**Hand-over note: teaching quadcopter, after the visit to the robotics department**

Universities and technical schools want a quadcopter on which students can run their own flight and vision software. The ones on sale are either sealed toys or too dear to crash. We would list it in our catalogue and sell about 200 a year.

**What it must do**
- Measure 500 mm between motors on the diagonal, the class their exercises use.
- Carry a forward-looking stereo camera and a small computer with Ethernet and USB.
- Take a further 100 g instrument underneath, on four M3 screws in a 20 mm square, with 40 mm of height free when parked.
- Weigh at most 1.6 kg ready to fly, without the instrument.
- Hover on 170 W without the instrument. Fly 9 minutes with it, leaving a fifth of the charge.
- Lift twice its loaded weight, so that a poor controller can recover.

**What it must fit**
- Their battery packs: 11.1 V, 4 Ah, 40 x 110 x 36 mm, 358 g, XT60 plug. Students swap them without tools.
- Their 2.4 GHz pilot's transmitters and 868 MHz ground stations.
- A carrying case 450 x 450 x 180 mm inside, with the propellers off.

**How it will be treated**
- Outdoors in dry weather, 0 to 40 °C.
- Drifting landings: 50 N on the leading foot, toward the craft's middle.
- Knocks: 50 N downward on the camera's nose.
- Propellers are changed by hand, and one must not fit the wrong motor.
- A technician replaces a broken arm or leg with hand tools, without soldering.
- A switch on the craft must hold the motors off whatever the student's software does.

**Money and means**

The list price is about €1,500, so parts and labour should stay under €700. We assemble and test here, and have printers, a lathe and a small mill. Our regular suppliers cover castings, sheet metal, composites, extrusions, mouldings, circuit boards, machined parts, rubber, springs, cable sets and catalogue components.

---

## What a student flight asks of it

I plan for 1.40 kg ready to fly and 1.50 kg with the instrument. Each rotor then carries 1.40 x 9.81 / 4 = 3.4 N in a hover. Twice the loaded weight is 29 N, or 7.4 N per rotor. The structure is sized for 10 N per motor, which a fresh pack could give without the speed controllers' limit.

The other cases are 50 N inward on a foot and 50 N down on the camera. Students will also plug things in wrongly and crash, so the parts that break must come off singly.

## Choosing the rotor within 500 mm

A 254 mm propeller leaves about 93 mm between neighbouring discs. Ideal hover power for four is 73 W. At an assumed 45% overall efficiency that is 162 W, and about 10 W of electronics at their ratings makes 172 W.

| Choice | Alternative | Why it loses |
|---|---|---|
| 254 mm propeller | 203 mm | Ideal power rises by a quarter: about 210 W in the hover |
| | 305 mm | Full throttle would slow the motor to about 7,200 rpm and still take 0.14 x 1.2^5 x (7.2 / 8.5)² = 0.25 N m, or 24 A; it is rated 18 A |
| Moulded arm | Sintered nylon arm | At an assumed €20 each, 800 a year cost €16,000; an assumed €5,000 mould adds €2 an arm over three years |
| | Tube arm | Needs clamps, a motor mount and a leg bracket on every arm |
| Leg at 123 mm radius | Leg under the motor | 50 N at the foot puts about 66 MPa into the 8 mm deep neck, against 28 MPa here |
| Power board as lower plate | Plain plate and separate board | One more plate, its fixings and its mass |

## Motors and what stands behind them

The propeller sits directly on a bought 2216 outrunner, 920 rpm/V, with no gearing. Two 684 bearings carry the shaft, and a clip under the lower one takes the thrust.

| | Needed | Available |
|---|---|---|
| Hover torque | 0.14 x (5,300 / 8,500)² = 0.054 N m | 0.10 N m steadily |
| Full-throttle torque | 0.14 N m at 8,500 rpm | 13.5 A x 0.0104 = 0.14 N m, in bursts |
| Speed controller | 13.5 A, its own limit; without it 15.5 A on a fresh pack | 20 A |
| Arm, 10 N thrust | about 8 MPa in the rails at the leg | moist glass-filled nylon breaks at about 100 MPa and stands about a quarter of that in fatigue |

Each controller hangs under its arm, with a heat plate that faces the open air through a thin sleeve. At full throttle 2.6 W x 13 K/W gives about 34 K above the air, an estimate to be tested.

An aluminium nut is moulded into each propeller and runs onto the motor's M6 stud. One diagonal has right-hand threads and the other left-hand, so drag tightens all four once they are spun on by hand, and a wrong propeller won't start on its stud. The price is two propeller moulds for 400 pieces a year each.

## Arms that rise, legs that stay short

From 106 mm radius the arms climb at 7.5°, and the motors lean in with them. This costs 1% of the lift. In return, a craft tipping over one foot touches its outer blade at about 35°, against 29° with level arms.

The arm is an open channel: a 3.5 mm web and rails about 3.8 mm thick. The rails are 21 mm deep near the columns and 8 mm at the neck. All holes stand in the mould's pull; those for the leaning motor screws are slotted, so the arm needs no slides.

The legs hold the power board 48 mm up and the instrument's mounting face 45.6 mm up. On the drifting landing, 50 N x 87 mm over 147 mm³ gives 30 MPa under the leg's flange.

## A floor that carries current

The lower plate is the power board. Its planes take 4 x 13.5 = 54 A through a main fuse and then a fuse for each arm. The arm roots stand on it on 20 mm spacers, and a 1.6 mm glass-epoxy top plate closes the frame.

A circuit board shouldn't be bent, and the camera reaches 85 mm ahead of the edge that carries it. Two struts therefore run from the camera's screws up to the top plate. With 50 N on the nose they share about 105 N of pull: 50 x 92 / 44, taking the joints as pins.

The pack slides in from the rear, into a cradle keyed between the plates. One strap on the open tail holds it. I estimate the centre of mass 3.5 mm behind the middle, and 1 mm ahead of it with the instrument.

## A stop that software can't pass

A latching button faces outward on the right side. All four throttle signals pass a gate that can open only while the button is in. Released, or with its lead broken, it shuts the gate whatever the processor does. Pulling the XT60 isolates everything.

The hand that presses it is between two propellers, 93 mm apart, and a student's program may already be calling for throttle. The button alone therefore doesn't open the gate. A small second processor on the flight controller's board, locked against students' programs, reads the pilot's switch straight from the receiver, on a line that the main processor can't drive. After every power-up and every press it keeps the gate shut until it has seen that switch at stop and then at fly, which the pilot chooses once everyone is clear. Back at stop, the switch shuts the gate, so that nobody reaches in to stop running motors. A link lost for one second shuts it too, and its return alone doesn't open it: the switch must first go back to stop and then to fly, since someone may be picking up the fallen craft.

The arming lead has four poles, the controller's feed five and the serial leads six, so these three kinds can't change places. The serial leads and the computer's power lead all have six poles, and the four throttle plugs are alike, so these must be checked at assembly and after every repair. That isn't enough for students: the power lead still needs a pole count of its own, and the throttle leads need marks.

## Leads and radios

- Supply leads run under each arm and down between the spacers.
- Throttle leads rise through the arm's root to the flight controller on the top plate.
- The 868 MHz radio stands left of the pack. The 2.4 GHz receiver is in the pod on the right.
- The satellite receiver and compass sit on a deck 30 mm above the top plate and 77 mm above the power board with its heavy currents.

Motors, camera, computer, radios, standoffs, inserts and connectors are bought.

## Pieces and processes

| Pieces | Material | Process | What it asks of the shape |
|---|---|---|---|
| Arms, legs, propellers | PA6-GF30 | Injection moulding | Draft, even walls; one slide for the leg's flange |
| Feet | TPE | Moulding | Plain socket over a barb |
| Hub nuts | Aluminium 6061 | Turning | Neck and knurl for the moulding to grip |
| Top plate, deck | FR4 | Drilled and routed | Flat outlines, rounded corners |
| Power, speed and flight boards | FR4 | Etched and assembled | Parts clear of the screws |
| Controller case, satellite housing, pod, cradle, stay, radio bracket | PA12 | Nylon powder printing | Open shells, 0.3 to 0.5 mm of play |
| Payload case and lid | PETG | Filament printing | One flat face on the bed |
| Heat plates | Aluminium 5052 | Laser cutting | Flat blank |
| Pads and tapes | Foam | Cut from sheet | Flat |

At 200 a year the covers don't earn moulds. The arms and legs, at 800 each, do.

## Building and mending

The power board comes first, with radio, computer, cradle and payload. The complete arms follow, then the top plate with its pod, the two ties round the front right leg's aerial, the flight controller, the deck, the battery and last the propellers.

A leg comes off with one screw and one bolt. The front right one also carries a receiver aerial under two cable ties, which are cut and renewed; a shrunk band there would need hot air. For an arm, the technician lifts off the deck, removes three screws and a post above and two screws below, cuts three ties, unplugs the bullets and the throttle lead, and draws that lead down through the arm's root. Motor, leg and both spacers move to the new arm, which is supplied with its inserts already pressed in. The speed controller stays on its soldered leads.

## Against the brief

| Target | Verdict |
|---|---|
| 500 mm diagonal | Met at the motor seats; the leaning hubs are 492 mm apart |
| Camera and computer | Met |
| 100 g on a 20 mm square, 40 mm free | Met: 45.6 mm |
| 1.6 kg | Estimated 1.40 kg; to be weighed |
| 170 W hover | Missed by 2 W on the estimate of 172 W: about 12 g must come off, or the efficiency prove to be 46%; to be tested |
| 9 minutes loaded | 35.5 Wh / 190 W = 11 minutes; to be tested |
| Twice loaded weight | 4 x 9 N x 0.99 / 14.7 N = 2.4; to be tested |
| Their pack, swapped without tools | Met: the cradle gives 41 x 36.5 mm for 40 x 36 mm |
| 2.4 GHz and 868 MHz | Bands met; the department must name its protocols, then pairing to be tested |
| Carrying case | Met: about 396 x 396 x 151 mm |
| Dry weather, 0 to 40 °C | Controller heat to be tested at 40 °C, and the pack's output at 0 °C |
| Landing, 50 N | To be tested: 30 MPa in the leg, but its sharp corner, its flange and the screw in its top aren't settled; the corner needs a radius, the other two a sum |
| Camera knock, 50 N | To be tested, once the stay's 3 mm feet, its inserts and the top plate's bending are worked out |
| Propellers by hand, none on the wrong motor | Met |
| Arm or leg with hand tools, without soldering | Met |
| Hardware stop | Provided, and a press alone starts nothing; to be tested |
| €700 | Not costed: parts and labour must be added up before release; moulded arms, the board as floor and untooled covers serve it |

These weak spots stay open:
- The compass has no mast. I estimate errors of 6° in a hover and 23° at full throttle before calibration, and 3 to 4° at full throttle after it. This must be measured, and the deck's posts lengthened if calibration doesn't hold.
- The arm's first resonance, estimated at 33 Hz, lies below the rotor's 88 to 142 Hz. The rotor passes it on spin-up, and the control loop needs a notch there.
- A landing push across an arm twists it. That case isn't settled: the open channel's twist must be worked out, and it needs a test.
- When the transmitter's link is lost for a second, the gate shuts and the craft falls. It must fly over ground kept clear of people. Whether the department can promise that has to be asked; there is no answer yet.

I don't accept the 62 A that a fresh pack could push through the 60 A plug for some seconds. Each speed controller therefore limits its supply to 13.5 A: 4 x 13.5 = 54 A, which still gives 9 N a rotor.

The throttle gate and this limit hold up the release until both are tested. The gate is to be tried first, with the propellers off, and the limit then measured on a fresh pack with them on and the craft tied down, out of anyone's reach.

design.py (build123d, millimetres) builds the pieces and their assembly, and ends with product, the parts list, where each made piece names the folder of its shop programs. Its other words: bodies: what moves as one, the first standing still; joins: how the copies of a body hold; joints: a tree, each at 0 in the pose drawn; cables: drawn only; order: each copy with the way it comes from, and how far; show: about six seconds of the product at work; in_place: wound, tied or threaded where it sits; carries: the load of its use; yearly: how many are made in a year; spec: the ratings, loads, sizes and flows of such a product; drives: what moves each axis; tools: tool points with their payload; balances: it walks, flies, swims or balances. Part 1 of 3:

FILE: design.py
"""Research quadcopter on a 500 mm frame with upswept arms. The nose is +y, the feet stand on z = 0."""

import math
from functools import cache

from build123d import *


UP = (Align.CENTER, Align.CENTER, Align.MIN)
DOWN = (Align.CENTER, Align.CENTER, Align.MAX)
CUT = Mode.SUBTRACT

# ---- Frame levels
PLATE_T = 1.6
BOARD_Z = 48  # underside of the power board
SPACER_L = 20
ROOT_H = 25
POST_L = 30
BOARD_TOP = BOARD_Z + PLATE_T
ARM_Z = BOARD_TOP + SPACER_L + ROOT_H  # upper face of the arm roots
PLATE_TOP = ARM_Z + PLATE_T
DECK_Z = PLATE_TOP + POST_L
DECK_TOP = DECK_Z + PLATE_T
M3_CLEAR, M25_CLEAR, LEAD_IN = 3.4, 2.9, 0.3
PLAY = 0.3  # each side, where printed pieces fit
M3_INSERT_D, M3_INSERT_L, INSERT_SEAT = 4, 5, 7  # heat-set inserts
M25_INSERT_D, M25_INSERT_L = 3.5, 4

# ---- Arm: x is the radius from the frame's centre, z = 0 its root's upper face
ARM_ANGLES = (45, -45, -135, 135)  # front right, rear right, rear left, front left
MOTOR_R = 250
KNEE_R = 106
DIHEDRAL = 7.5
DRAFT = 0.7
ROOT_R = 42
COLUMN_R, COLUMN_Y, COLUMN_D = 65.5, 13, 9
TONGUE_R, TONGUE_Y, TONGUE_H = 47, 8.5, 7  # inner pair of root screws
ARM_PLAN = [(ROOT_R, 12), (COLUMN_R, 16.5), (110, 15.5), (170, 13.5), (MOTOR_R, 11)]  # radius, half width
PAD_D = 42
WEB_T, RAIL_T, EDGE_R = 3.5, 3.8, 1.2
RAIL_DEPTHS = [(68, 21), (82, 15.5), (100, 12.5), (123, 11.3), (167, 10.2), (228, 8), (275, 5.5)]  # radius, depth
TRUSS_FROM, TRUSS_PITCH, TRUSS_BAYS, TRUSS_BAR = 130, 13, 6, 4  # truss pattern
MOTOR_PITCHES = (16, 19)  # standard M3 pattern of 22 mm motors
MOTOR_HOLES = [(s * p / 2 * math.cos(math.radians(a)), s * p / 2 * math.sin(math.radians(a))) for p, a in zip(MOTOR_PITCHES, (45, 135)) for s in (1, -1)]
MOTOR_BOSS_H = 4.8
LEAD_WINDOW_R, ROOT_WINDOW_R = 231, 56.5

# ---- Leg: it stands to one side of the arm, so that the leads pass beside it
LEG_R, LEG_Y, LEG_D = 123, 4, 11.5
LEG_SEAT = WEB_T + 0.1  # below the root's upper face
LEG_BOLT_R, LEG_PILOT_R, LEG_SPOT_D = 108, 99, 6.4  # a bolt through the flange and a screw into the leg itself
LEG_SCREWS_R = (LEG_BOLT_R, LEG_R)
FLANGE_T, FLANGE_W, FLANGE_FROM = 4, 12.5, 95
LEG_BOW = [(0, 0, 0), (4, 0, 0), (20, 1.6, -1.2), (37, 3.3, -3.6), (54, 4.2, -6.3), (72, 3.8, -8.5)]  # drop, outward, sideways
FLUTE_WEB, BARB_H, BARB_L, BARB_Z = 3.2, 0.3, 1.5, 6
FOOT_D, FOOT_H, FOOT_SOLE, FOOT_GRIP = 14, 18.5, 4, 0.4
AERIAL_TIE_DROPS = (30, 60)  # ties over the control aerial on the front right leg
LEG_TOP = ARM_Z - LEG_SEAT
LEG_L = LEG_TOP - FOOT_SOLE

# ---- Motor 2216, on its mounting face
BELL_D, BELL_FROM, MOTOR_H = 27.9, 5.6, 31
MOTOR_BASE_D, MOTOR_BASE_H, MOTOR_THREAD_L = 27, 5, 4.5
STATOR_D, STATOR_H, STATOR_Z, TEETH, POLES = 22, 16, 8.5, 12, 14
TUBE_D, TUBE_H, AIR_GAP, RING_BORE = 11, 26, 0.3, 26
BEARING_BORE, BEARING_D, BEARING_W, RACE_D = 4, 9, 4, 5.6  # 684
BEARINGS_Z = (1.6, TUBE_H - BEARING_W)
CLIP_T, CLIP_GROOVE = 0.6, 3.2  # DIN 6799
STUD_D, STUD_PITCH, STUD_L = 6, 1, 6.5

# ---- Propeller 10 x 4.5 inch, on the bell's top face
PROP_D = 254
PROP_ANGLES = (25, 45, 40, 30)
PROP_HANDS = (1, -1, 1, -1)  # 1: anticlockwise from above
COLLAR_D, COLLAR_H = 12.5, 5.5
KNURL_D, NECK_D, NECK_H, NUT_H = 11, 9.6, 1.5, 11.5  # moulded in
NUT_THREAD_L, NUT_DRILL_L, NUT_DRILL_POINT = 8, 9.6, 140
HUB_D, HUB_TOP = 17, 14
BLADE_EDGE = 0.7
BLADE_ROWS = [  # radius, chord, thickness, blade angle, height of the chord's middle; the blades cone upward, so that their pull relieves the thrust
    (5, 12.5, 4.0, 11, 7.9), (14, 14.5, 3.7, 20, 8), (26, 20.5, 3.1, 26, 8), (40, 26.5, 2.7, 24, 8.1), (56, 28, 2.3, 18, 8.9),
    (75, 25, 2.0, 13.5, 10), (94, 20.5, 1.7, 11, 10.9), (110, 15.5, 1.4, 9.5, 11.5), (121, 10.5, 1.2, 8.5, 11.8), (PROP_D / 2, 4.5, 1.0, 8, 12)]

# ---- Speed controller, under the arm
ESC_R, ESC_L, ESC_W, ESC_T = 168, 40, 16, 1.2
ESC_PARTS_H = 1.45  # the tallest part on its upper side
HEAT_PLATE = (29, 14.5, 1.5)  # under the transistors, facing the open air
GAP_PAD = (30, 15, 3)  # it insulates the whole plate from the board's parts, and holds it proud of the arm's rails, where the ties press on it
SLEEVE_T, SLEEVE_L, SLEEVE_NECK, SLEEVE_MOUTH = 0.4, 48, 3, (13, 3.4)  # it runs on past the solder joints and closes round the leads
SLEEVE_ROOM = ESC_PARTS_H + ESC_T + GAP_PAD[2] + HEAT_PLATE[2]
SLEEVE_H = SLEEVE_ROOM + 2 * SLEEVE_T
ESC_DROP = WEB_T + SLEEVE_T + ESC_PARTS_H + ESC_T / 2  # the board's middle, below the arm's upper face
ESC_PAD_X, ESC_PAD_Y, THROTTLE_PAD_Y, THROTTLE_HOLE = 17.8, 5, 1, 0.8
BULLET_R, BULLET_D, BULLET_L, BULLET_DROOP = 195, 4.4, 18, 5  # BULLET_R: its inner end
TIE_W, TIE_T = 2.5, 1
ESC_TIES_R, ROOT_TIE_R = (163, 171), 101
PHASE_WIRE, SUPPLY_WIRE, BATTERY_WIRE = 1.8, 2.3, 4.2  # silicone, 20, 18 and 12 AWG
THROTTLE_WIRE, AERIAL_WIRE = 1.3, 1.2

# ---- Plates
CORNER_R, CORNER_Y = 72, 19.5  # the plates' corners over each arm root
TAIL_W, TAIL_Y, TAIL_CORNER = 54, -92, 15
NOSE_Y = 43.5
STRAP_Y, STRAP_W, STRAP_T, STRAP_SLOT = -70, 20, 1.5, (3, 22)  # on the tail, clear of the top plate
SUPPLY_PAD_R, SUPPLY_PAD_Y, SUPPLY_HOLE = 60.5, 4, 1.6
PIGTAIL_PADS, PIGTAIL_HOLE, SEAL_D, SEAL_H = [(26.5, -46), (29, -61)], 3, 9, 1.2  # plus, minus
FRONT_SLOT, LEFT_SLOT, RIGHT_SLOT, THROTTLE_WAY_D = (-6, 44), (-34, 7), (33, -6), 8  # cable ways in the top plate
DECK_HUB_D, DECK_ARM_W, DECK_POINTER = 52, 11, (16, 36)  # the pointer's width and tip show the nose

# ---- Battery, three cells, its cradle, and the XT60 pair, which hangs on its leads beside the tail
BATTERY, BATTERY_Y, BATTERY_PAD_T = (40, 110, 36), -29, 2
BATTERY_Z = BOARD_TOP + BATTERY_PAD_T
CRADLE_L, CRADLE_WALL, CRADLE_PLAY, CRADLE_TAB, CRADLE_TAB_Y = 32, 1.6, 0.5, 10, 8
CRADLE_SLOT = (CRADLE_WALL + 2 * PLAY, CRADLE_TAB + 2)
XT60_W, XT60_H, XT60_PITCH, XT60_L, XT60_NOSE = 8, 16, 7.2, 16, 8
XT60_AT, XT60_TURN = (46, -94, 47.3), 20  # the foot of the mouth of the board's half
CUP_D, CUP_L, CUP_SLEEVE_L = 4.4, 4, 9

# ---- JST GH sockets: mouth at x = 0, facing +x
SIGNAL_POLES, THROTTLE_POLES, GH_PITCH, GH_ENDS = 6, 2, 1.25, 3.25
FEED_POLES, ARMING_POLES = 5, 4  # the flight controller's 5 V feed and its 3.3 V arming lead have sizes of their own, so that neither changes places with a serial lead
SOCKET_L, SOCKET_H, PLUG_OUT, PLUG_GRIP = 4.05, 4.25, 4, 0.06
POWER_SOCKETS = {"computer": (51.5, 27.5, 0)}  # x, y, facing
FEED_OUTLET = (-33, 9, -90)  # on the power board

# ---- Flight controller: its board lies between base and lid, the sockets' mouths level with the lid's walls
FC_PAD, FC_PAD_T, FC_PAD_AT = 12, 3, (14, 22)
FC_BOARD, FC_LID, FC_WALL, FC_SEAM, FC_H = (46.5, 62.5), (45, 61), 1.5, 5.5, 16.5
FC_HOLES, FC_BOSS_D = (18.5, 26.5), 6.5
FC_PEGS, FC_PEG_D = [(-14, 22.5), (14.5, -20.5)], 2  # they locate lid, board and base, one way round only
FC_HEAD_Z = FC_SEAM + PLATE_T + 4.5
FC_Z = PLATE_TOP + FC_PAD_T
FC_LID_Z = FC_Z + FC_SEAM + PLATE_T
PORT_X, PORT_Y, PORT_PITCH, THROTTLE_PITCH = FC_LID[0] / 2, FC_LID[1] / 2, 14, 7.2
FC_SOCKETS = {
    "radio": (-PORT_X, 0, 180), "satellite": (-PORT_X, -PORT_PITCH, 180),
    "receiver": (PORT_X, -PORT_PITCH, 0), "computer": (-7.5, PORT_Y, 90)}
FEED_INLET, ARMING_SOCKET = (-PORT_X, PORT_PITCH, 180), (PORT_X, 0, 0)
THROTTLE_SOCKETS = [((1.5 - k) * THROTTLE_PITCH, -PORT_Y, -90) for k in range(4)]  # one for each arm
USB_PORT, LAMP_PORT, BOOT_PORT = (7.5, PORT_Y, 90), (PORT_X, 10, 0), (PORT_X, 17, 0)  # Micro-B socket, status lamp, loader button
USB_WINDOW, BUZZER_AT = (9, 3.6), (0, 14)

# ---- Satellite receiver
PUCK_D, PUCK_H, PUCK_SEAM, PUCK_WALL = 50, 14, 4.5, 1.5
PUCK_SCREWS = [(19.5 * math.cos(math.radians(a)), 19.5 * math.sin(math.radians(a))) for a in (90, 200, 340)]  # uneven, so that the compass fits one way only
PUCK_SCREW_CLEAR, PUCK_PILOT = 2.6, 1.7
PUCK_LEAD_D, PUCK_LEAD_Z, PUCK_NOTCH = 3, 6.5, 2.7  # the notch grips the cable's jacket
GNSS_W, GNSS_TAPE = 26, 1

# ---- Payload: a stereo camera in a yellow case
CASE_W, CASE_H, CASE_FROM, CASE_TO = 62, 18, NOSE_Y + 0.5, 115
CASE_FLOOR, CASE_WALL, CASE_LID = 2.4, 2, 1.6
LUG_W, LUG_H, LUG_OUT, LUG_IN = 10, 9, 15, 12  # lugs that lie on the power board
CASE_Z = BOARD_Z - CASE_FLOOR
CASE_ROOM = CASE_H - CASE_FLOOR - CASE_LID
CASE_BOLTS = [(-22, 36), (22, 36)]
CASE_SCREWS = [(x, y) for x in (-27, 27) for y in (CASE_FROM + 4, CASE_TO - 4)]
CAMERA_NOSE, CAMERA_BODY, CAMERA_BASELINE = 13, (44, 36), 40  # body and lenses
CAMERA_Y = CASE_TO + PLAY  # the back of its nose
CAMERA_SCREWS = [(-12, CASE_TO - 18), (12, CASE_TO - 18)]
CASE_TOP = CASE_Z + CASE_H
STAY_SCREWS, STAY_W, STAY_FOOT, STAY_HEAD = [(-20, 52), (20, 52)], 7, 3, 7  # the stay from the camera's screws up to the top plate
MOUNT_Y, MOUNT_PITCH, MOUNT_BOSS_D = 62, 20, 8.5  # the payload's mount in the floor: four M3 on the standard 20 x 20 square

# ---- Computer, on the right of the battery
COMPUTER, COMPUTER_AT, COMPUTER_SPACER = (36, 52), (44, -1), 6
COMPUTER_HOLES = [(x, y) for x in (-15, 15) for y in (-23, 23)]
CAMERA_HEADER = (-14, 13)
COMPUTER_Z = BOARD_TOP + COMPUTER_SPACER

# ---- Side pod with the control receiver and the arming button
POD_X, POD_L, POD_W, POD_WALL = 46, 18, 42, 1.5
POD_DROP, POD_RISE = 19, (7.5, 2.5)  # below the top plate's upper face; above it at the rear and the front
POD_EAR_W, POD_EAR_T, POD_BOLTS = 10, 3.2, [(41, -15), (41, 15)]
BUTTON_Y, BUTTON_DROP, BUTTON_D = -6, 5.5, 7
RECEIVER, RECEIVER_TAPE, AERIAL_HOLE = (14, 30, 5), 1, 2.4
RECEIVER_X, AERIAL_DROP = RECEIVER[0] / 2 + 1, POD_DROP - POD_WALL - RECEIVER_TAPE - RECEIVER[2] / 2

# ---- Data radio and its aerials, on the left of the battery
RADIO, RADIO_X, RADIO_Y = (34, 11, 29), -60, -24.5  # RADIO_X: the face with the SMA sockets
BRACKET_T, BRACKET_BOLTS = 2.5, [(-54, -13), (-34, -13)]
SMA_D, SMA_PITCH, SMA_L, SMA_HOLE, SMA_NUT_T = 6.35, 0.71, 10, 6.8, 1.8  # 1/4-36
SMA_ZS = (7, 26)  # above the power board
AERIAL_OUT, AERIAL_D, AERIAL_L = 17, 7.5, 43
AERIAL_TURNS = (-150, 0)


def arm_top(r):
    """Height of the arm's upper face at a radius."""
    return max(r - KNEE_R, 0) * math.tan(math.radians(DIHEDRAL))


def on_slope(r):
    """The arm's sloping upper face at a radius."""
    return Location((r, 0, arm_top(r)), (0, -DIHEDRAL, 0))


def between(rows, r):
    """A size at a radius, from rows of (radius, size)."""
    (r0, a), (r1, b) = next(pair for pair in zip(rows, rows[1:]) if r <= pair[1][0])
    return a + (b - a) * (r - r0) / (r1 - r0)


def at_corners(r, y):
    """A pair of places on each arm, in the frame's x and y."""
    return [tuple((Rot(0, 0, a) * Pos(r, s * y)).position)[:2] for a in ARM_ANGLES for s in (-1, 1)]


def four(x, y):
    return [(sx * x, sy * y) for sx in (-1, 1) for sy in (-1, 1)]


def arrow(length):
    """A flat arrowhead that points to the nose."""
    with BuildSketch() as head:
        Polygon((0, length / 2), (-0.35 * length, -length / 2), (0, -length / 4), (0.35 * length, -length / 2), align=None)
    return head.sketch


COLUMNS, TONGUES = at_corners(COLUMN_R, COLUMN_Y), at_corners(TONGUE_R, TONGUE_Y)
POSTS = [(x, y) for x, y in COLUMNS if abs(y) > abs(x)]
PLATE_SCREWS = [p for p in COLUMNS if p not in POSTS] + TONGUES
SUPPLY_PADS = at_corners(SUPPLY_PAD_R, SUPPLY_PAD_Y)  # minus, plus for each arm
(CORNER_A, CORNER_B) = at_corners(CORNER_R, CORNER_Y)[0]  # the far and the near coordinate of a plate's corner
STRAP_X = BATTERY[0] / 2 + STRAP_SLOT[0] / 2
CRADLE_TABS = [(s * (BATTERY[0] / 2 + CRADLE_PLAY + CRADLE_WALL / 2), CRADLE_TAB_Y) for s in (-1, 1)]
MOUNT_HOLES = [(x, MOUNT_Y + y) for x, y in four(MOUNT_PITCH / 2, MOUNT_PITCH / 2)]


# ======== Arm, leg and foot

def arm_plan(inset=0):
    with BuildSketch() as plan:
        side = [(r + (inset if r == ROOT_R else 0), w - inset) for r, w in ARM_PLAN]
        Polygon(*[(r, -w) for r, w in side], *side[::-1], align=None)
        with Locations((MOTOR_R, 0)):
            Circle(PAD_D / 2 - inset)
        fillet([v for v in plan.vertices() if MOTOR_R - PAD_D / 2 < v.X < MOTOR_R - 10], 14 + inset)
        fillet(plan.vertices().group_by(Axis.X)[0], 5 - inset)
    return plan.sketch


def arm_side(lower):
    """A side view of all that lies deeper than this below the upper face."""
    end = RAIL_DEPTHS[-1][0]
    with BuildSketch(Plane.XZ) as side:
        with BuildLine():
            Polyline((ROOT_R - 2, -lower), (KNEE_R, -lower), (end, arm_top(end) - lower), (end, -40), (ROOT_R - 2, -40), close=True)
        make_face()
    return side.sketch


def truss_windows():
    """Triangles that point to the left and the right rail in turn."""
    for bay in range(TRUSS_BAYS):
        r, s = TRUSS_FROM + (bay + 1) * TRUSS_PITCH, (-1) ** bay
        edge = lambda x: between(ARM_PLAN, x) - RAIL_T - 2.2
        half = TRUSS_PITCH - TRUSS_BAR * 1.2
        corners = [(r - half, s * edge(r - half)), (r, -s * edge(r)), (r + half, s * edge(r + half))]
        yield r, corners[::s]


@cache
def make_arm():
    end = RAIL_DEPTHS[-1][0]
    high = arm_top(end) + 1
    with BuildPart() as channel:  # the room between the rails
        extrude(Pos(0, 0, high) * arm_plan(RAIL_T + 0.5), amount=high + ROOT_H + 1, dir=(0, 0, -1), taper=-DRAFT)
        extrude(arm_side(WEB_T), amount=30, both=True, mode=Mode.INTERSECT)
    blanks = []
    for upper_face in (Plane.XY, Plane(on_slope(KNEE_R))):  # the level root and the upswept beam
        with BuildPart() as blank:
            extrude(Pos(0, 0, high) * arm_plan(), amount=high + ROOT_H + 1, dir=(0, 0, -1), taper=DRAFT)
            split(bisect_by=upper_face, keep=Keep.BOTTOM)
            fillet(blank.faces().filter_by(GeomType.PLANE).sort_by(Axis.Z)[-1].edges(), EDGE_R)
        blanks.append(blank.part)
    with BuildPart() as arm:
        for blank in blanks:
            add(blank)
        with BuildSketch(Plane.XZ):  # the rails deepen toward the columns
            with BuildLine():
                lower = [(r, arm_top(r) - depth) for r, depth in RAIL_DEPTHS]
                gusset = Spline(lower[:4])
                Polyline(lower[3:])
                Polyline(lower[-1], (end, high), (ROOT_R - 2, high), (ROOT_R - 2, -TONGUE_H + 1), (COLUMN_R - 9, -TONGUE_H + 1), (COLUMN_R - 2, lower[0][1]), gusset @ 0)
            make_face()
        extrude(amount=30, both=True, mode=Mode.INTERSECT)
        add(channel.part, mode=CUT)
        for r, y, height in ((COLUMN_R, COLUMN_Y, ROOT_H), (TONGUE_R, TONGUE_Y, TONGUE_H)):
            with BuildSketch():
                with Locations((r, y), (r, -y)):
                    Circle(COLUMN_D / 2)
            extrude(amount=-height, taper=DRAFT)
            for z, reach in ((0, -INSERT_SEAT), (-height, INSERT_SEAT)):
                with BuildSketch(Plane.XY.offset(z)):
                    with Locations((r, y), (r, -y)):
                        Circle(M3_INSERT_D / 2)
                extrude(amount=reach, mode=CUT)
                with BuildSketch(Plane.XY.offset(z)):
                    with Locations((r, y), (r, -y)):
                        Circle(M3_INSERT_D / 2 + LEAD_IN)
                extrude(amount=math.copysign(LEAD_IN, reach), taper=45, mode=CUT)
        with Locations(*[(COLUMN_R, s * COLUMN_Y, INSERT_SEAT - ROOT_H) for s in (1, -1)]):  # the columns are cored between the seats
            Cone(M3_INSERT_D / 2 - 0.1, M3_INSERT_D / 2 - 0.3, ROOT_H - 2 * INSERT_SEAT, align=UP, mode=CUT)
        with BuildSketch(Plane.XY.offset(-1)):  # level seat for the leg's flange
            with Locations((FLANGE_FROM + 10, LEG_Y)):
                RectangleRounded(20, FLANGE_W, 3)
        extrude(amount=1 - LEG_SEAT, taper=DRAFT)
        with BuildSketch(Plane.XY.offset(1)):  # ribbed boss over the leg
            with Locations((LEG_R, LEG_Y)):
                for turn in (0, 90):
                    SlotOverall(FLANGE_W, 2.4, rotation=turn)
                Circle(LEG_SPOT_D / 2 + 1.2)
        extrude(amount=-1 - LEG_SEAT, taper=DRAFT)
        with Locations((LEG_PILOT_R, LEG_Y, -LEG_SEAT)):  # pilot for the flange
            Cone(1.1, M3_CLEAR / 2 - 0.2, 2, align=DOWN)
        with Locations(*[(r, LEG_Y) for r in LEG_SCREWS_R]):
            Cylinder(M3_CLEAR / 2, 20, mode=CUT)
            Cylinder(LEG_SPOT_D / 2, 3, align=UP, mode=CUT)
        for r, corners in truss_windows():
            with BuildSketch(Plane.XY.offset(arm_top(r) + 2)) as window:
                Polygon(*corners, align=None)
                fillet(window.vertices(), 1.2)
            extrude(amount=-WEB_T - 4, taper=-DRAFT, mode=CUT)
        with BuildSketch(Plane.XY.offset(1)):  # windows of the root
            with Locations((ROOT_WINDOW_R, 0)):
                RectangleRounded(9, 11, 3)
            with Locations((82, 0)):
                RectangleRounded(14, 12, 4)
        extrude(amount=-WEB_T - 2, taper=-DRAFT, mode=CUT)
        with BuildSketch(Plane(on_slope(MOTOR_R)).offset(-WEB_T + 0.5)):  # seats of the motor screws
            with Locations(*MOTOR_HOLES):
                Circle(3.9)
        extrude(amount=WEB_T - 0.5 - MOTOR_BOSS_H, taper=DIHEDRAL + 3)
        with BuildSketch(Plane.XY.offset(arm_top(MOTOR_R) + 3)):  # upright holes, slotted for the leaning screws
            for x, y in MOTOR_HOLES:
                with Locations(((on_slope(MOTOR_R) * Pos(x, y, -MOTOR_BOSS_H / 2)).position.X, y)):
                    SlotOverall(M3_CLEAR + 0.7, M3_CLEAR)
            with Locations((MOTOR_R, 0)):
                Circle(3.5)
                for a in (-90, 0, 90):
                    SlotArc(Edge.make_circle(15.5, start_angle=a - 22, end_angle=a + 22), 2.6)
            with Locations((LEAD_WINDOW_R, 0)):
                RectangleRounded(8, 9, 2)
        extrude(amount=-11, taper=-DRAFT, mode=CUT)
    return arm.part


def leg_section(drop, out, side, d=LEG_D):
    return Pos(out, side, -drop) * Rot(0, 0, 90) * Face(Wire.make_circle(d / 2))


def leg_core():
    """The insert's seat in the leg's top, cored on below it."""
    with BuildPart() as core:
        with BuildSketch(Plane.XZ):
            r = M3_INSERT_D / 2
            Polygon((0, 0), (0, -9), (1.2, -9), (r, -M3_INSERT_L - 1), (r, -LEAD_IN), (r + LEAD_IN, 0), align=None)
        revolve(axis=Axis.Z)
    return core.part


@cache
def make_leg():
    """Origin: the top of the flange, over the leg."""
    last, out, side = LEG_BOW[-1]
    with BuildPart() as leg:
        with BuildSketch(Plane.YZ):  # the flange's underside is drafted from the parting line
            rise = FLANGE_W / 2 * math.tan(math.radians(DRAFT))
            Polygon((-FLANGE_W / 2, 0), (-FLANGE_W / 2, rise - FLANGE_T), (0, -FLANGE_T), (FLANGE_W / 2, rise - FLANGE_T), (FLANGE_W / 2, 0), align=None)
        extrude(amount=LEG_R - FLANGE_FROM + 2, both=True)
        with BuildSketch():
            with Locations(((FLANGE_FROM - LEG_R + FLANGE_W / 2) / 2, 0)):
                RectangleRounded(LEG_R - FLANGE_FROM + FLANGE_W / 2, FLANGE_W + 0.2, 4.5)
        extrude(amount=-FLANGE_T, mode=Mode.INTERSECT)
        loft([leg_section(1, 0, 0), *[leg_section(*row) for row in LEG_BOW[2:]]])
        with Locations((out, side, -last)):
            Cylinder(LEG_D / 2, LEG_L - last, align=DOWN, rotation=(0, 0, 90))
        chamfer(leg.edges().group_by(Axis.Z)[0], 0.8)
        with Locations((out, side, BARB_Z - LEG_L)):  # barb that keeps the foot on
            Cone(LEG_D / 2, LEG_D / 2 + BARB_H, BARB_L, align=UP, rotation=(0, 0, 90))
        for s in (1, -1):  # a flute on each side keeps the wall even
            flutes = []
            for k in range(15):
                drop, floor = FLANGE_T + 0.5 + 6 * k, FLUTE_WEB / 2 + (LEG_D - FLUTE_WEB + 0.2) / 2 * 0.25 ** k
                x, y = (between([(row[0], row[i]) for row in LEG_BOW], min(drop, last)) for i in (1, 2))
                corners = [(x - 1.3, y + s * floor), (x + 1.3, y + s * floor), (x + 1.8, y + s * (floor + 6)), (x - 1.8, y + s * (floor + 6))]
                flutes.append(Face(Wire.make_polygon([(u, v, -drop) for u, v in corners])))
            loft(flutes, mode=CUT)
        add(leg_core(), mode=CUT)
        with Locations(*[(r - LEG_R, 0) for r in (LEG_PILOT_R, LEG_BOLT_R)]):
            Cylinder(M3_CLEAR / 2, 2 * FLANGE_T + 1, mode=CUT)
    return leg.part


def aerial_tie(drop):
    """A tie drawn round the leg, over the aerial in its flute; origin as the leg's."""
    x, y = (between([(row[0], row[i]) for row in LEG_BOW], drop) for i in (1, 2))
    outside, inside = ([leg_section(1, 0, 0, d), *[leg_section(*row, d) for row in LEG_BOW[2:]]] for d in (LEG_D + 2 * TIE_T, LEG_D - 0.06))
    with BuildPart() as tie:
        loft(outside)
        with Locations((0, 0, -drop)):
            Box(3 * LEG_D, 3 * LEG_D, TIE_W, mode=Mode.INTERSECT)
        with Locations((x + LEG_D / 2 + 0.4, y, -drop)):
            Box(3.6, 5, 4.7, align=(Align.MIN, Align.CENTER, Align.CENTER))
        loft(inside, mode=CUT)
    return tie.part


@cache
def make_upper_aerial_tie():
    return aerial_tie(min(AERIAL_TIE_DROPS))


@cache
def make_lower_aerial_tie():
    return aerial_tie(max(AERIAL_TIE_DROPS))


@cache
def make_foot():
    bore = (LEG_D - FOOT_GRIP) / 2
    with BuildPart() as foot:
        with BuildSketch(Plane.XZ) as half:
            Polygon((0, 0), (2, 0), (FOOT_D / 2, 2.8), (FOOT_D / 2 - 0.2, FOOT_H), (bore + 0.4, FOOT_H), (bore, FOOT_H - 0.6), (bore, FOOT_SOLE), (0, FOOT_SOLE), align=None)
            fillet(half.vertices().sort_by(Axis.X)[-1], 2)
        revolve(axis=Axis.Z)
    return foot.part


# ======== Motor (bought)

@cache
def make_motor_base():
    with BuildPart() as base:
        Cylinder(MOTOR_BASE_D / 2, MOTOR_BASE_H, align=UP)
        chamfer(base.edges().group_by(Axis.Z)[0], 0.8)
        with BuildSketch(Plane.XY.offset(1.5)):  # air and the leads pass between the four spokes
            with PolarLocations(13, 4):
                RectangleRounded(11, 9, 2)
        extrude(amount=MOTOR_BASE_H, mode=CUT)
        Cylinder(TUBE_D / 2 + 1, STATOR_Z, align=UP)
        Cylinder(TUBE_D / 2, TUBE_H, align=UP)
        Cylinder(BEARING_D / 2 - 0.6, TUBE_H, align=UP, mode=CUT)
        Cylinder(BEARING_D / 2, BEARINGS_Z[0] + BEARING_W, align=UP, mode=CUT)
        with Locations((0, 0, BEARINGS_Z[1])):
            Cylinder(BEARING_D / 2, BEARING_W, align=UP, mode=CUT)
        chamfer([e for e in base.edges().filter_by(GeomType.CIRCLE) if abs(e.radius - BEARING_D / 2) < 0.01 and e.arc_center.Z in (0, TUBE_H)], LEAD_IN)
        with Locations(*MOTOR_HOLES):
            Cylinder(1.5, MOTOR_BASE_H, align=UP, mode=CUT)
    return base.part


@cache
def make_stator_core():
    with BuildPart() as core:
        with BuildSketch(Plane.XY.offset(STATOR_Z)):
            Circle(STATOR_D / 2)
            Circle(STATOR_D / 2 - 0.8, mode=CUT)
            with PolarLocations(STATOR_D / 2, TEETH, 180 / TEETH):
                Rectangle(3, 1.3, mode=CUT)
            with PolarLocations(8.4, TEETH):
                Rectangle(4.2, 1.6)
            Circle(TUBE_D / 2 + 1.1)
            Circle(TUBE_D / 2, mode=CUT)
        extrude(amount=STATOR_H)
    return core.part


@cache
def make_stator_winding():
    with BuildPart() as coil:
        with BuildSketch(Plane.YZ.offset(6.9)):
            with Locations((0, STATOR_Z + STATOR_H / 2)):
                SlotOverall(STATOR_H + 3.6, 3.4, rotation=90)
                Rectangle(1.6, STATOR_H, mode=CUT)
        extrude(amount=3.1)
    with BuildPart() as winding:
        with PolarLocations(0, TEETH):
            add(coil.part)
        with BuildSketch(Plane.XY.offset(STATOR_Z - 2.4)):  # the links from coil to coil
            Circle(9.4)
            Circle(7.6, mode=CUT)
        extrude(amount=1.1)
        with Locations(*[(-8.6, y, 2) for y in (-2, 0, 2)]):  # the three phase ends
            Box(1.6, 1.4, STATOR_Z - 4, align=UP)
    return winding.part


@cache
def make_motor_bell(hand):
    """Flux ring, vented cap, shaft and propeller stud."""
    with BuildPart() as bell:
        with BuildSketch(Plane.XZ):
            r, groove = BEARING_BORE / 2, BEARINGS_Z[0] - CLIP_T - 0.05
            Polygon((0, 0.2), (r, 0.2), (r, groove), (CLIP_GROOVE / 2, groove), (CLIP_GROOVE / 2, BEARINGS_Z[0]), (r, BEARINGS_Z[0]), (r, TUBE_H), (RACE_D / 2 - 0.1, TUBE_H),
                    (RACE_D / 2 - 0.1, TUBE_H + 0.8), (5, TUBE_H + 0.8), (6.5, MOTOR_H - 2.4), (RING_BORE / 2, MOTOR_H - 2.4), (RING_BORE / 2, BELL_FROM), (BELL_D / 2, BELL_FROM),
                    (BELL_D / 2, MOTOR_H - 1.2), (BELL_D / 2 - 0.8, MOTOR_H - 0.4), (COLLAR_D / 2, MOTOR_H - 0.4), (COLLAR_D / 2, MOTOR_H), (STUD_D / 2, MOTOR_H),
                    (STUD_D / 2, MOTOR_H + STUD_L - 0.5), (STUD_D / 2 - 0.5, MOTOR_H + STUD_L), (0, MOTOR_H + STUD_L), align=None)
        revolve(axis=Axis.Z)
        with BuildSketch(Plane.XY.offset(MOTOR_H)):
            for a in range(0, 360, 60):
                SlotArc(Edge.make_circle(9.7, start_angle=a + 21, end_angle=a + 39), 4.2)
        extrude(amount=-3, mode=CUT)
        if hand < 0:  # a dimple marks the left-hand stud
            with Locations((0, 0, MOTOR_H + STUD_L)):
                Hole(1, 0.6)
    return bell.part


@cache
def make_motor_magnets():
    """Fourteen magnets on their spacing ring."""
    with BuildPart() as magnets:
        with BuildSketch(Plane.XY.offset(STATOR_Z)):
            Circle(RING_BORE / 2)
            Circle(STATOR_D / 2 + AIR_GAP, mode=CUT)
        extrude(amount=STATOR_H + 1)
        with Locations((0, 0, STATOR_Z)):
            with PolarLocations(RING_BORE / 2 - 1, POLES):
                Box(3, 1.2, STATOR_H, align=UP, mode=CUT)
    return magnets.part


@cache
def make_bearing_inner():
    with BuildPart() as ring:
        Cylinder(RACE_D / 2, BEARING_W, align=UP)
        Hole(BEARING_BORE / 2)
    return ring.part


@cache
def make_bearing_outer():
    """Outer ring with its balls and shields."""
    with BuildPart() as ring:
        Cylinder(BEARING_D / 2, BEARING_W, align=UP)
        Hole(RACE_D / 2 + 0.03)
        with Locations((0, 0, 0), (0, 0, BEARING_W)):
            Cylinder(BEARING_D / 2 - 0.7, 0.6, mode=CUT)
    return ring.part


@cache
def make_shaft_clip():
    with BuildPart() as clip:
        Cylinder(3.5, CLIP_T, align=UP)
        Hole(CLIP_GROOVE / 2)
        with Locations((2.5, 0)):
            Box(5, 2.7, 2 * CLIP_T, mode=CUT)
    return clip.part


# ======== Propeller

def blade_place(r, angle, height, hand):
    """The plane of a blade section: its x runs along the chord to the leading edge, its y to the upper side."""
    a = math.radians(angle)
    return Plane((r, 0, height), x_dir=(0, hand * math.cos(a), math.sin(a)), z_dir=(hand, 0, 0))


def blade_section(r, chord, thick, angle, height, hand):
    half, edge = chord / 2, BLADE_EDGE / 2
    lean = edge * math.tan(math.radians(angle))  # the edges stand along the mould's pull
    crown = thick - BLADE_EDGE
    with BuildSketch(blade_place(r, angle, height, hand)) as section:
        with BuildLine():
            Spline((half + lean - 0.05, edge), (0.75 * half, edge + 0.62 * crown), (0.3 * half, edge + crown), (-0.4 * half, edge + 0.65 * crown), (-half + lean + 0.05, edge))
            Polyline((-half + lean + 0.05, edge), (-half - lean + 0.05, -edge), (half - lean - 0.05, -edge), (half + lean - 0.05, edge))
        make_face()
    return section.sketch


def hub_nut_outline():
    return [(0, 0), (COLLAR_D / 2 - 0.3, 0), (COLLAR_D / 2, 0.3), (COLLAR_D / 2, COLLAR_H), (NECK_D / 2, COLLAR_H), (NECK_D / 2, COLLAR_H + NECK_H),
            (KNURL_D / 2, COLLAR_H + NECK_H), (KNURL_D / 2, NUT_H - 0.3), (KNURL_D / 2 - 0.3, NUT_H), (0, NUT_H)]


@cache
def make_hub_nut():
    """Knurled blind nut, M6; the propeller is moulded round its neck and knurl."""
    core = (STUD_D - STUD_PITCH) / 2
    point = core / math.tan(math.radians(NUT_DRILL_POINT / 2))
    with BuildPart() as nut:
        with BuildSketch(Plane.XZ):
            Polygon(*hub_nut_outline(), align=None)
            Polygon((0, 0), (STUD_D / 2 + 0.3, 0), (STUD_D / 2, 0.3), (STUD_D / 2, NUT_THREAD_L), (core, NUT_THREAD_L), (core, NUT_DRILL_L), (0, NUT_DRILL_L + point), align=None, mode=CUT)
        revolve(axis=Axis.Z)
    return nut.part


def propeller(hand):
    with BuildPart() as blade:
        loft([blade_section(*row, hand) for row in BLADE_ROWS])
    with BuildPart() as prop:
        with Locations((0, 0, COLLAR_H)):
            Cylinder(HUB_D / 2, HUB_TOP - COLLAR_H, align=UP, rotation=(0, 0, 80))
        fillet(prop.edges().group_by(Axis.Z)[-1], 1.2)
        fillet(prop.edges().group_by(Axis.Z)[0], 0.8)
        with PolarLocations(0, 2):
            add(blade.part)
        with BuildSketch(Plane.YZ):
            Polygon(*hub_nut_outline(), align=None)
        revolve(axis=Axis.Z, mode=CUT)
    return prop.part


@cache
def make_propeller_ccw():
    return propeller(1)


@cache
def make_propeller_cw():
    return propeller(-1)


# ======== Plates

def corner_points():
    """The eight corners over the arm roots, anticlockwise from the front right."""
    return sorted(at_corners(CORNER_R, CORNER_Y), key=lambda p: math.atan2(p[1], p[0]) % math.tau)


def top_plate_outline():
    with BuildSketch() as plate:
        corners, waist = corner_points(), CORNER_A - 7
        notch = POD_W / 2 + 0.5
        Polygon(*corners[:2], (24, waist), (-24, waist), *corners[2:4], (-waist + 6, 20), (-waist + 6, -20), *corners[4:6], (-24, -waist), (24, -waist), *corners[6:],
                (CORNER_A - 5, -notch - 4), (POD_X - 0.3, -notch - 4), (POD_X - 0.3, notch + 4), (CORNER_A - 5, notch + 4), align=None)
        fillet(plate.vertices(), 3.5)
    return plate.sketch


def top_plate_sheet():
    """The outline with its cable ways and the cradle's slots."""
    with BuildSketch() as plate:
        add(top_plate_outline())
        for at, length, turn in ((FRONT_SLOT, 14, 0), (LEFT_SLOT, 20, 90), (RIGHT_SLOT, 18, 90)):
            with Locations(at):
                SlotOverall(length, 7, rotation=turn, mode=CUT)
        with Locations(*CRADLE_TABS):
            RectangleRounded(*CRADLE_SLOT, 0.8, mode=CUT)
    return plate.sketch


def top_plate_holes():
    """Place and diameter."""
    return [(p, M3_CLEAR) for p in COLUMNS + TONGUES + POD_BOLTS + STAY_SCREWS] + [(p, THROTTLE_WAY_D) for p in at_corners(ROOT_WINDOW_R, 0)[::2]]


@cache
def make_top_plate():
    with BuildPart() as plate:
        extrude(top_plate_sheet(), amount=PLATE_T, dir=(0, 0, 1))
        for at, d in top_plate_holes():
            with Locations(at):
                Hole(d / 2)
    return plate.part


def deck_outline():
    with BuildSketch() as deck:
        Circle(DECK_HUB_D / 2)
        for x, y in POSTS:
            SlotCenterPoint((x * 0.55, y * 0.55), (x, y), DECK_ARM_W)
        fillet([v for v in deck.vertices() if abs(math.hypot(v.X, v.Y) - DECK_HUB_D / 2) < 0.01 and abs(v.Y) > 1], 10)
        width, tip = DECK_POINTER
        Polygon((-width / 2, PUCK_D / 2 - 2), (width / 2, PUCK_D / 2 - 2), (0, tip), align=None)
        fillet([v for v in deck.vertices() if abs(v.X) < width / 2 - 1 and v.Y > 0], 1)
    return deck.sketch


@cache
def make_deck():
    with BuildPart() as deck:
        extrude(deck_outline(), amount=PLATE_T, dir=(0, 0, 1))
        with Locations(*POSTS):
            Hole(M3_CLEAR / 2)
        with Locations(*PUCK_SCREWS):
            Hole(PUCK_SCREW_CLEAR / 2)
    return deck.part


def power_board_outline():
    with BuildSketch() as board:
        c, bay = corner_points(), CASE_W / 2 + 0.5
        Polygon(*c[:2], (bay, CORNER_A - 2), (bay, NOSE_Y), (-bay, NOSE_Y), (-bay, CORNER_A - 2), *c[2:4], (-CORNER_A + 4, 24), (-CORNER_A + 4, -24), *c[4:6],
                (-TAIL_W / 2, -74), (-TAIL_W / 2, TAIL_Y), (TAIL_W / 2, TAIL_Y), (TAIL_W / 2, -74), *c[6:], align=None)
        fillet(board.vertices().group_by(Axis.Y)[0], TAIL_CORNER)
        fillet([v for v in board.vertices() if abs(abs(v.X) - CORNER_A) < 0.01 or abs(v.Y + 74) < 0.01 or abs(abs(v.Y) - 24) < 0.01], 6)
        fillet([v for v in board.vertices() if v.Y > NOSE_Y - 0.01 and abs(v.X) < CORNER_B + 0.01], 1.5)
        with Locations((-STRAP_X, STRAP_Y), (STRAP_X, STRAP_Y)):
            RectangleRounded(*STRAP_SLOT, 1, mode=CUT)
        with Locations(*CRADLE_TABS):
            RectangleRounded(*CRADLE_SLOT, 0.8, mode=CUT)
    return board.sketch


def power_board_holes():
    """Screw holes: place and diameter."""
    computer = [(COMPUTER_AT[0] + x, COMPUTER_AT[1] + y) for x, y in COMPUTER_HOLES]
    return [(p, M3_CLEAR) for p in COLUMNS + CASE_BOLTS + BRACKET_BOLTS] + [(p, M25_CLEAR) for p in computer]


@cache
def make_power_board():
    with BuildPart() as board:
        extrude(power_board_outline(), amount=PLATE_T, dir=(0, 0, 1))
        for at, d in power_board_holes():
            with Locations(at):
                Hole(d / 2)
        with Locations(*SUPPLY_PADS):
            Hole(SUPPLY_HOLE / 2)
        with Locations(*PIGTAIL_PADS):
            Hole(PIGTAIL_HOLE / 2)
    return board.part


@cache
def make_joint_seal():
    """A dab of silicone over a battery lead's solder joint, under the board."""
    with BuildPart() as seal:
        Cylinder(SEAL_D / 2, SEAL_H, align=DOWN)
        fillet(seal.edges().group_by(Axis.Z)[0], SEAL_H - 0.1)
    return seal.part


# ======== Speed controller

def esc_outline():
    with BuildSketch() as board:
        RectangleRounded(ESC_L, ESC_W, 1)
    return board.sketch


@cache
def make_esc_board():
    with BuildPart() as board:
        extrude(esc_outline(), amount=ESC_T)
        with Locations(*[(-ESC_PAD_X, s * ESC_PAD_Y) for s in (-1, 1)], *[(ESC_PAD_X, s * ESC_PAD_Y) for s in (-1, 0, 1)]):
            Hole(SUPPLY_HOLE / 2)
        with Locations(*[(-ESC_PAD_X, s * THROTTLE_PAD_Y) for s in (-1, 1)]):
            Hole(THROTTLE_HOLE / 2)
    return board.part


@cache
def make_gap_pad():
    """Soft enough to flow round the parts that it is pressed onto."""
    with BuildPart() as pad:
        Box(*GAP_PAD, align=DOWN)
    return pad.part


@cache
def make_heat_plate():
    with BuildPart() as plate:
        with BuildSketch():
            RectangleRounded(*HEAT_PLATE[:2], 1.5)
        extrude(amount=HEAT_PLATE[2])
    return plate.part


@cache
def make_esc_sleeve():
    """Shrunk onto the board's edges, its upper parts and the heat plate; origin: the board's middle."""
    middle, leads, full = ESC_T / 2 + ESC_PARTS_H - SLEEVE_ROOM / 2, -ESC_T / 2 - 1, SLEEVE_L / 2 - SLEEVE_NECK
    rows = [(-SLEEVE_L / 2, leads, *SLEEVE_MOUTH), *[(x, middle, ESC_W - 0.08, SLEEVE_ROOM) for x in (-full, full)], (SLEEVE_L / 2, leads, *SLEEVE_MOUTH)]
    with BuildPart() as sleeve:
        for wall, mode in ((SLEEVE_T, Mode.ADD), (0, CUT)):
            for x, z, width, height in rows:
                with BuildSketch(Plane.YZ.offset(x)):
                    with Locations((0, z)):
                        RectangleRounded(width + 2 * wall, height + 2 * wall, 0.7 + wall)
            loft(ruled=True, mode=mode)
    return sleeve.part


@cache
def make_bullet():
    """A mated pair of 3.5 mm bullets in shrink sleeve."""
    with BuildPart() as bullet:
        Cylinder(BULLET_D / 2, BULLET_L, rotation=(0, 90, 0))
        chamfer(bullet.edges().filter_by(GeomType.CIRCLE), 1)
    return bullet.part


def cable_tie(r, depth):
    """A tie drawn round the arm at a radius, down to a depth below its upper face."""
    width = 2 * between(ARM_PLAN, r - TIE_W / 2) - 2 * (arm_top(RAIL_DEPTHS[-1][0]) - arm_top(r)) * math.tan(math.radians(DRAFT)) + 0.04
    with BuildPart() as tie:
        with BuildSketch(Plane.YZ):
            with Locations((0, -depth / 2)):
                RectangleRounded(width + 2 * TIE_T, depth + 2 * TIE_T, TIE_T)
                Rectangle(width, depth, mode=CUT)
        extrude(amount=TIE_W / 2, both=True)
        with Locations((0, width / 2 - 3, -depth)):
            Box(4.7, 5, 3.6, align=DOWN)
        fillet(tie.faces().sort_by(Axis.Z)[0].edges(), 0.8)
    return tie.part


@cache
def make_esc_tie():
    return cable_tie(min(ESC_TIES_R), WEB_T + SLEEVE_H)


@cache
def make_root_tie():
    return cable_tie(ROOT_TIE_R, between(RAIL_DEPTHS, ROOT_TIE_R - TIE_W / 2))


# ======== Flight controller

def socket_place(x, y, facing, z=0):
    return Location((x, y, z), (0, 0, facing))


@cache
def make_fc_pad():
    with BuildPart() as pad:
        with BuildSketch():
            RectangleRounded(FC_PAD, FC_PAD, 2)
        extrude(amount=FC_PAD_T)
    return pad.part


def fc_outline():
    with BuildSketch() as board:
        RectangleRounded(*FC_BOARD, 4.5)
    return board.sketch


def socket_width(poles):
    return GH_ENDS + poles * GH_PITCH


@cache
def make_fc_base():
    with BuildPart() as base:
        extrude(fc_outline(), amount=FC_SEAM)
        chamfer(base.edges().group_by(Axis.Z)[0], 0.8)
        with BuildSketch(Plane.XY.offset(FC_WALL)):
            RectangleRounded(FC_BOARD[0] - 2 * FC_WALL, FC_BOARD[1] - 2 * FC_WALL, 3)
            with Locations(*four(*FC_HOLES)):
                Circle(FC_BOSS_D / 2 + 0.5, mode=CUT)
            with Locations(*FC_PEGS):
                Circle(FC_PEG_D + 0.5, mode=CUT)
        extrude(amount=FC_SEAM, mode=CUT)
        with Locations(*[(x, y, FC_SEAM) for x, y in four(*FC_HOLES)]):
            CounterSinkHole(M25_INSERT_D / 2, M25_INSERT_D / 2 + LEAD_IN, M25_INSERT_L + 0.6, 90)
        with Locations(*[(x, y, FC_SEAM) for x, y in FC_PEGS]):
            Hole(FC_PEG_D / 2 + PLAY, 3)
        with Locations(socket_place(*USB_PORT, FC_SEAM)):  # room for the USB socket's legs
            Box(2 * FC_WALL + 1, USB_WINDOW[0] + 1, 2, align=DOWN, mode=CUT)
    return base.part


@cache
def make_fc_board():
    with BuildPart() as board:
        extrude(fc_outline(), amount=PLATE_T)
        with Locations(*four(*FC_HOLES)):
            Hole(M25_CLEAR / 2)
        with Locations(*FC_PEGS):
            Hole(FC_PEG_D / 2 + PLAY)
    return board.part

@cache
def make_fc_lid():
    """Origin: its rim, on the board."""
    height, seat, window_h = FC_H - FC_SEAM - PLATE_T, FC_HEAD_Z - FC_SEAM - PLATE_T, SOCKET_H + PLAY
    windows = [(port, socket_width(SIGNAL_POLES) + 2 * PLAY, window_h) for port in FC_SOCKETS.values()]
    windows += [(port, socket_width(poles) + 2 * PLAY, window_h) for port, poles in ((FEED_INLET, FEED_POLES), (ARMING_SOCKET, ARMING_POLES))]
    windows += [((0, -PORT_Y, -90), 3 * THROTTLE_PITCH + socket_width(THROTTLE_POLES) + 2 * PLAY, window_h), (USB_PORT, *USB_WINDOW), (LAMP_PORT, 5, 3), (BOOT_PORT, 5.6, 2.4)]
    with BuildPart() as lid:
        with BuildSketch():
            RectangleRounded(*FC_LID, 4)
        extrude(amount=height)
        fillet(lid.edges().group_by(Axis.Z)[-1], 0.6)
        with BuildSketch():
            RectangleRounded(FC_LID[0] - 2 * FC_WALL, FC_LID[1] - 2 * FC_WALL, 2.5)
            with Locations(*four(*FC_HOLES)):  # pillars that clamp the board
                Circle(FC_BOSS_D / 2 + 0.3, mode=CUT)
            with Locations(*FC_PEGS):
                Circle(FC_PEG_D / 2 + 0.6, mode=CUT)
        extrude(amount=height - FC_WALL, mode=CUT)
        with Locations(*FC_PEGS):
            Cylinder(FC_PEG_D / 2, PLATE_T + 2, align=DOWN)
        chamfer(lid.edges().group_by(Axis.Z)[0], LEAD_IN)
        with Locations(*[(x, y, height) for x, y in four(*FC_HOLES)]):
            CounterBoreHole(M25_CLEAR / 2, 2.6, height - seat)
        for port, width, high in windows:
            with Locations(socket_place(*port)):
                Box(2 * FC_WALL + 1, width, high, align=UP, mode=CUT)
        with Locations(*[(BUZZER_AT[0] + x, BUZZER_AT[1], height) for x in (-3, 0, 3)]):  # the buzzer's sound and the barometer's air
            Hole(0.8, FC_WALL + 1)
        extrude(Pos(0, 0, height) * arrow(12), amount=-0.5, mode=CUT)  # the gyroscope's nose
    return lid.part


@cache
def make_socket(poles):
    width = socket_width(poles)
    with BuildPart() as socket:
        Box(SOCKET_L, width, SOCKET_H, align=(Align.MAX, Align.CENTER, Align.MIN))
        with Locations((0, 0, 0.6)):
            Box(2 * (SOCKET_L - 0.8), width - 2, SOCKET_H - 1.3, align=UP, mode=CUT)
            with Locations((0, width / 2 - 2, 0)):  # keyway
                Box(2 * (SOCKET_L - 0.8), 1, SOCKET_H, align=UP, mode=CUT)
    return socket.part


@cache
def make_plug(poles):
    width, outward = socket_width(poles), (Align.MIN, Align.CENTER, Align.MIN)
    with BuildPart() as plug:
        with Locations((0.8 - SOCKET_L, 0, 0.6)):
            Box(SOCKET_L - 0.8 + PLUG_OUT, width - 2 + PLUG_GRIP, SOCKET_H - 1.3, align=outward)
            with Locations((0, width / 2 - 2, 0)):  # key
                Box(SOCKET_L - 0.8, 0.9, SOCKET_H - 0.7, align=outward)
        with BuildSketch(Plane.XZ):  # the latch's thumb piece, outside the socket
            root = SOCKET_H - 0.7
            Polygon((0.3, root), (1.1, root), (1.1, SOCKET_H - 0.1), (PLUG_OUT, SOCKET_H + 0.1), (PLUG_OUT, SOCKET_H + 0.7), (0.3, SOCKET_H + 0.4), align=None)
        extrude(amount=width / 4, both=True)
    return plug.part


# ======== Satellite receiver

@cache
def make_puck_dish():
    r = PUCK_D / 2
    with BuildPart() as dish:
        with BuildSketch(Plane.XZ):
            Polygon((0, 0), (r - 3, 0), (r, 3), (r, PUCK_SEAM), (r - PUCK_WALL - PLAY, PUCK_SEAM), (r - PUCK_WALL - PLAY, PUCK_SEAM + 1), (r - PUCK_WALL - 1.3, PUCK_SEAM + 1),
                    (r - PUCK_WALL - 1.3, 2.5), (r - PUCK_WALL - 2.3, PUCK_WALL), (0, PUCK_WALL), align=None)
        revolve(axis=Axis.Z)
        with Locations(*PUCK_SCREWS):
            Cylinder(3, PUCK_SEAM - 2, align=UP)
            Hole(PUCK_SCREW_CLEAR / 2)
        with Locations((0, -r, PUCK_LEAD_Z)):
            Cylinder(PUCK_NOTCH / 2, 10, rotation=(90, 0, 0), mode=CUT)
    return dish.part


@cache
def make_puck_dome():
    r = PUCK_D / 2
    with BuildPart() as dome:
        with BuildSketch(Plane.XZ):
            for inset, mode in ((0, Mode.ADD), (PUCK_WALL, CUT)):
                with BuildSketch(mode=Mode.PRIVATE) as half:
                    Polygon((0, PUCK_SEAM), (r - inset, PUCK_SEAM), (r - inset, PUCK_H - 1 - inset), (0, PUCK_H - inset), align=None)
                    fillet(half.vertices().group_by(Axis.X)[-1].sort_by(Axis.Y)[-1], 5.5 - inset)
                add(half.sketch, mode=mode)
        revolve(axis=Axis.Z)
        with Locations(*[(x, y, PUCK_SEAM - 2) for x, y in PUCK_SCREWS]):
            Cylinder(2.4, PUCK_H - PUCK_SEAM - 0.3, align=UP)
            Cylinder(PUCK_PILOT / 2, 7, align=UP, mode=CUT)
        with BuildSketch(Plane.XZ.offset(r)):  # notch for the cable
            with Locations((0, PUCK_LEAD_Z - 2)):
                SlotCenterToCenter(4, PUCK_NOTCH, rotation=90)
        extrude(amount=-4, mode=CUT)
        extrude(Pos(0, 0, PUCK_H + 0.3) * arrow(16), amount=-1)  # the compass's nose
    return dome.part


@cache
def make_gnss_module():
    with BuildPart() as module:
        with BuildSketch():
            RectangleRounded(GNSS_W, GNSS_W, 3)
        extrude(amount=3)  # shielded receiver and compass on their board
        with BuildSketch(Plane.XY.offset(3)):
            RectangleRounded(25, 25, 4)
        extrude(amount=4)  # ceramic patch aerial
    return module.part


def tape(length, width, thick):
    with BuildPart() as pad:
        with BuildSketch():
            RectangleRounded(length, width, 2)
        extrude(amount=thick)
    return pad.part


@cache
def make_tape():
    """Foam tape under the satellite module and the control receiver."""
    return tape(RECEIVER[0], GNSS_W - 2, GNSS_TAPE)


# ======== Payload

@cache
def make_payload_case():
    """Origin: its underside, on the frame's centre line at the rear wall."""
    length, high, seat = CASE_TO - CASE_FROM, CASE_H - CASE_LID, BOARD_TOP - CASE_Z
    with BuildPart() as case:
        with BuildSketch() as floor:
            Rectangle(CASE_W, length, align=(Align.CENTER, Align.MIN))
            fillet(floor.vertices().group_by(Axis.Y)[0], 2)
        extrude(amount=CASE_FLOOR)
        with BuildSketch(Plane.XY.offset(CASE_FLOOR)) as walls:
            Rectangle(CASE_W, length, align=(Align.CENTER, Align.MIN))
            fillet(walls.vertices().group_by(Axis.Y)[0], 2)
            with Locations((0, CASE_WALL)):
                Rectangle(CASE_W - 2 * CASE_WALL, length, align=(Align.CENTER, Align.MIN), mode=CUT)
            with Locations(*[(x, y - CASE_FROM) for x, y in CASE_SCREWS]):
                RectangleRounded(8, 8, 2)
        extrude(amount=high - CASE_FLOOR)
        with BuildSketch(Plane.XY.offset(seat)) as lugs:
            with Locations(*[(x, 0) for x, _ in CASE_BOLTS]):
                Rectangle(LUG_W, LUG_OUT, align=(Align.CENTER, Align.MAX))
            fillet(lugs.vertices().group_by(Axis.Y)[0], 3)
        extrude(amount=LUG_H)
        with Locations(*[(x, 0) for x, _ in CASE_BOLTS]):  # the lugs run on inside, down to the floor
            Box(LUG_W, LUG_IN, seat + LUG_H, align=(Align.CENTER, Align.MIN, Align.MIN))
        with Locations(*[(x, y - CASE_FROM, high) for x, y in CASE_SCREWS]):
            CounterSinkHole(M25_INSERT_D / 2, M25_INSERT_D / 2 + LEAD_IN, M25_INSERT_L + 2, 90)
        with Locations(*[(x, y - CASE_FROM, seat + LUG_H) for x, y in CASE_BOLTS]):
            Hole(M3_CLEAR / 2)
        with Locations((0, 0, high)):  # notch for the camera's cable
            Box(8, 3 * CASE_WALL, 8, align=DOWN, mode=CUT)
        with Locations(*[(x, y - CASE_FROM) for x, y in MOUNT_HOLES]):
            Cylinder(MOUNT_BOSS_D / 2, INSERT_SEAT + 1.2, align=UP)
            Cylinder(M3_INSERT_D / 2, INSERT_SEAT, align=UP, mode=CUT)
            Cone(M3_INSERT_D / 2 + LEAD_IN, M3_INSERT_D / 2, LEAD_IN, align=UP, mode=CUT)
    return case.part


@cache
def make_payload_stay():
    """Two struts that hang the camera from the top plate, so that the power board isn't bent. Origin: the frame's axis, level with the lid's top."""
    (foot_x, foot_y), (head_x, head_y), high, pad = CAMERA_SCREWS[1], STAY_SCREWS[1], ARM_Z - CASE_TOP, 4.5
    with BuildPart() as stay:
        with BuildSketch():
            for s in (-1, 1):
                foot, head = Vector(s * (foot_x - 2), foot_y), Vector(s * head_x, head_y)
                SlotCenterPoint((foot + head) / 2, head, STAY_W)
            with Locations(*STAY_SCREWS):
                Circle(pad)
            with Locations((0, foot_y)):
                SlotCenterToCenter(2 * foot_x, 2 * pad)
        extrude(amount=high)
        with BuildSketch(Plane.YZ):
            Polygon((foot_y - 7, 0), (foot_y + pad + 1, 0), (foot_y + pad + 1, STAY_FOOT), (foot_y, STAY_FOOT), (head_y + 5, high),
                    (head_y - pad - 1, high), (head_y - pad - 1, high - STAY_HEAD), (head_y + 3, high - STAY_HEAD), align=None)
        extrude(amount=head_x + STAY_W, both=True, mode=Mode.INTERSECT)
        with Locations(*[(x, y, high) for x, y in CAMERA_SCREWS]):
            CounterBoreHole(M25_CLEAR / 2, 2.6, high - STAY_FOOT)
        with Locations(*[(x, y, high) for x, y in STAY_SCREWS]):
            CounterSinkHole(M3_INSERT_D / 2, M3_INSERT_D / 2 + LEAD_IN, counter_sink_angle=90)
    return stay.part


@cache
def make_payload_lid():
    with BuildPart() as lid:
        with BuildSketch() as outline:
            Rectangle(CASE_W, CASE_TO - CASE_FROM, align=(Align.CENTER, Align.MIN))
            fillet(outline.vertices().group_by(Axis.Y)[0], 2)
        extrude(amount=CASE_LID)
        chamfer(lid.edges().group_by(Axis.Z)[-1], 0.4)
        with Locations(*[(s * (CASE_W / 2 - CASE_WALL - PLAY - 1), (CASE_TO - CASE_FROM) / 2) for s in (-1, 1)]):  # ribs that enter the case
            Box(2, CASE_TO - CASE_FROM - 17, 2, align=DOWN)
        chamfer(lid.edges().group_by(Axis.Z)[0], 0.5)
        with Locations(*[(x, y - CASE_FROM, CASE_LID) for x, y in CASE_SCREWS + CAMERA_SCREWS]):
            Hole(M25_CLEAR / 2)
    return lid.part


@cache
def make_camera():
    """Origin: the back of its nose, level with the underside of the case."""
    with BuildPart() as camera:
        with Locations((0, 0, CASE_H / 2)):
            Box(CASE_W - 0.6, CAMERA_NOSE, CASE_H - 0.6, align=(Align.CENTER, Align.MIN, Align.CENTER))
        fillet(camera.edges().filter_by(Axis.Y), 1.5)
        chamfer(camera.faces().sort_by(Axis.Y)[-1].edges(), 0.6)
        with Locations(*[(s * CASE_W / 2, CAMERA_NOSE / 2, CASE_H / 2 + z) for s in (-1, 1) for z in (-4, 0, 4)]):  # vents
            Box(2.6, 7, 1.6, mode=CUT)
        with Locations(*[(s * CAMERA_BASELINE / 2, CAMERA_NOSE, CASE_H / 2) for s in (-1, 1)]):
            Cylinder(5, 4, rotation=(90, 0, 0), mode=CUT)
        with Locations((0, 0, CASE_FLOOR + PLAY)):
            Box(*CAMERA_BODY, CASE_ROOM - PLAY, align=(Align.CENTER, Align.MAX, Align.MIN))
        with Locations((0, -CAMERA_BODY[1], CASE_FLOOR + CASE_ROOM - 4)):  # USB plug
            Box(11, 12, 6, align=(Align.CENTER, Align.MAX, Align.CENTER))
        with Locations(*[(x, y - CAMERA_Y, CASE_FLOOR + CASE_ROOM) for x, y in CAMERA_SCREWS]):
            Hole(1.25, 6)
    return camera.part
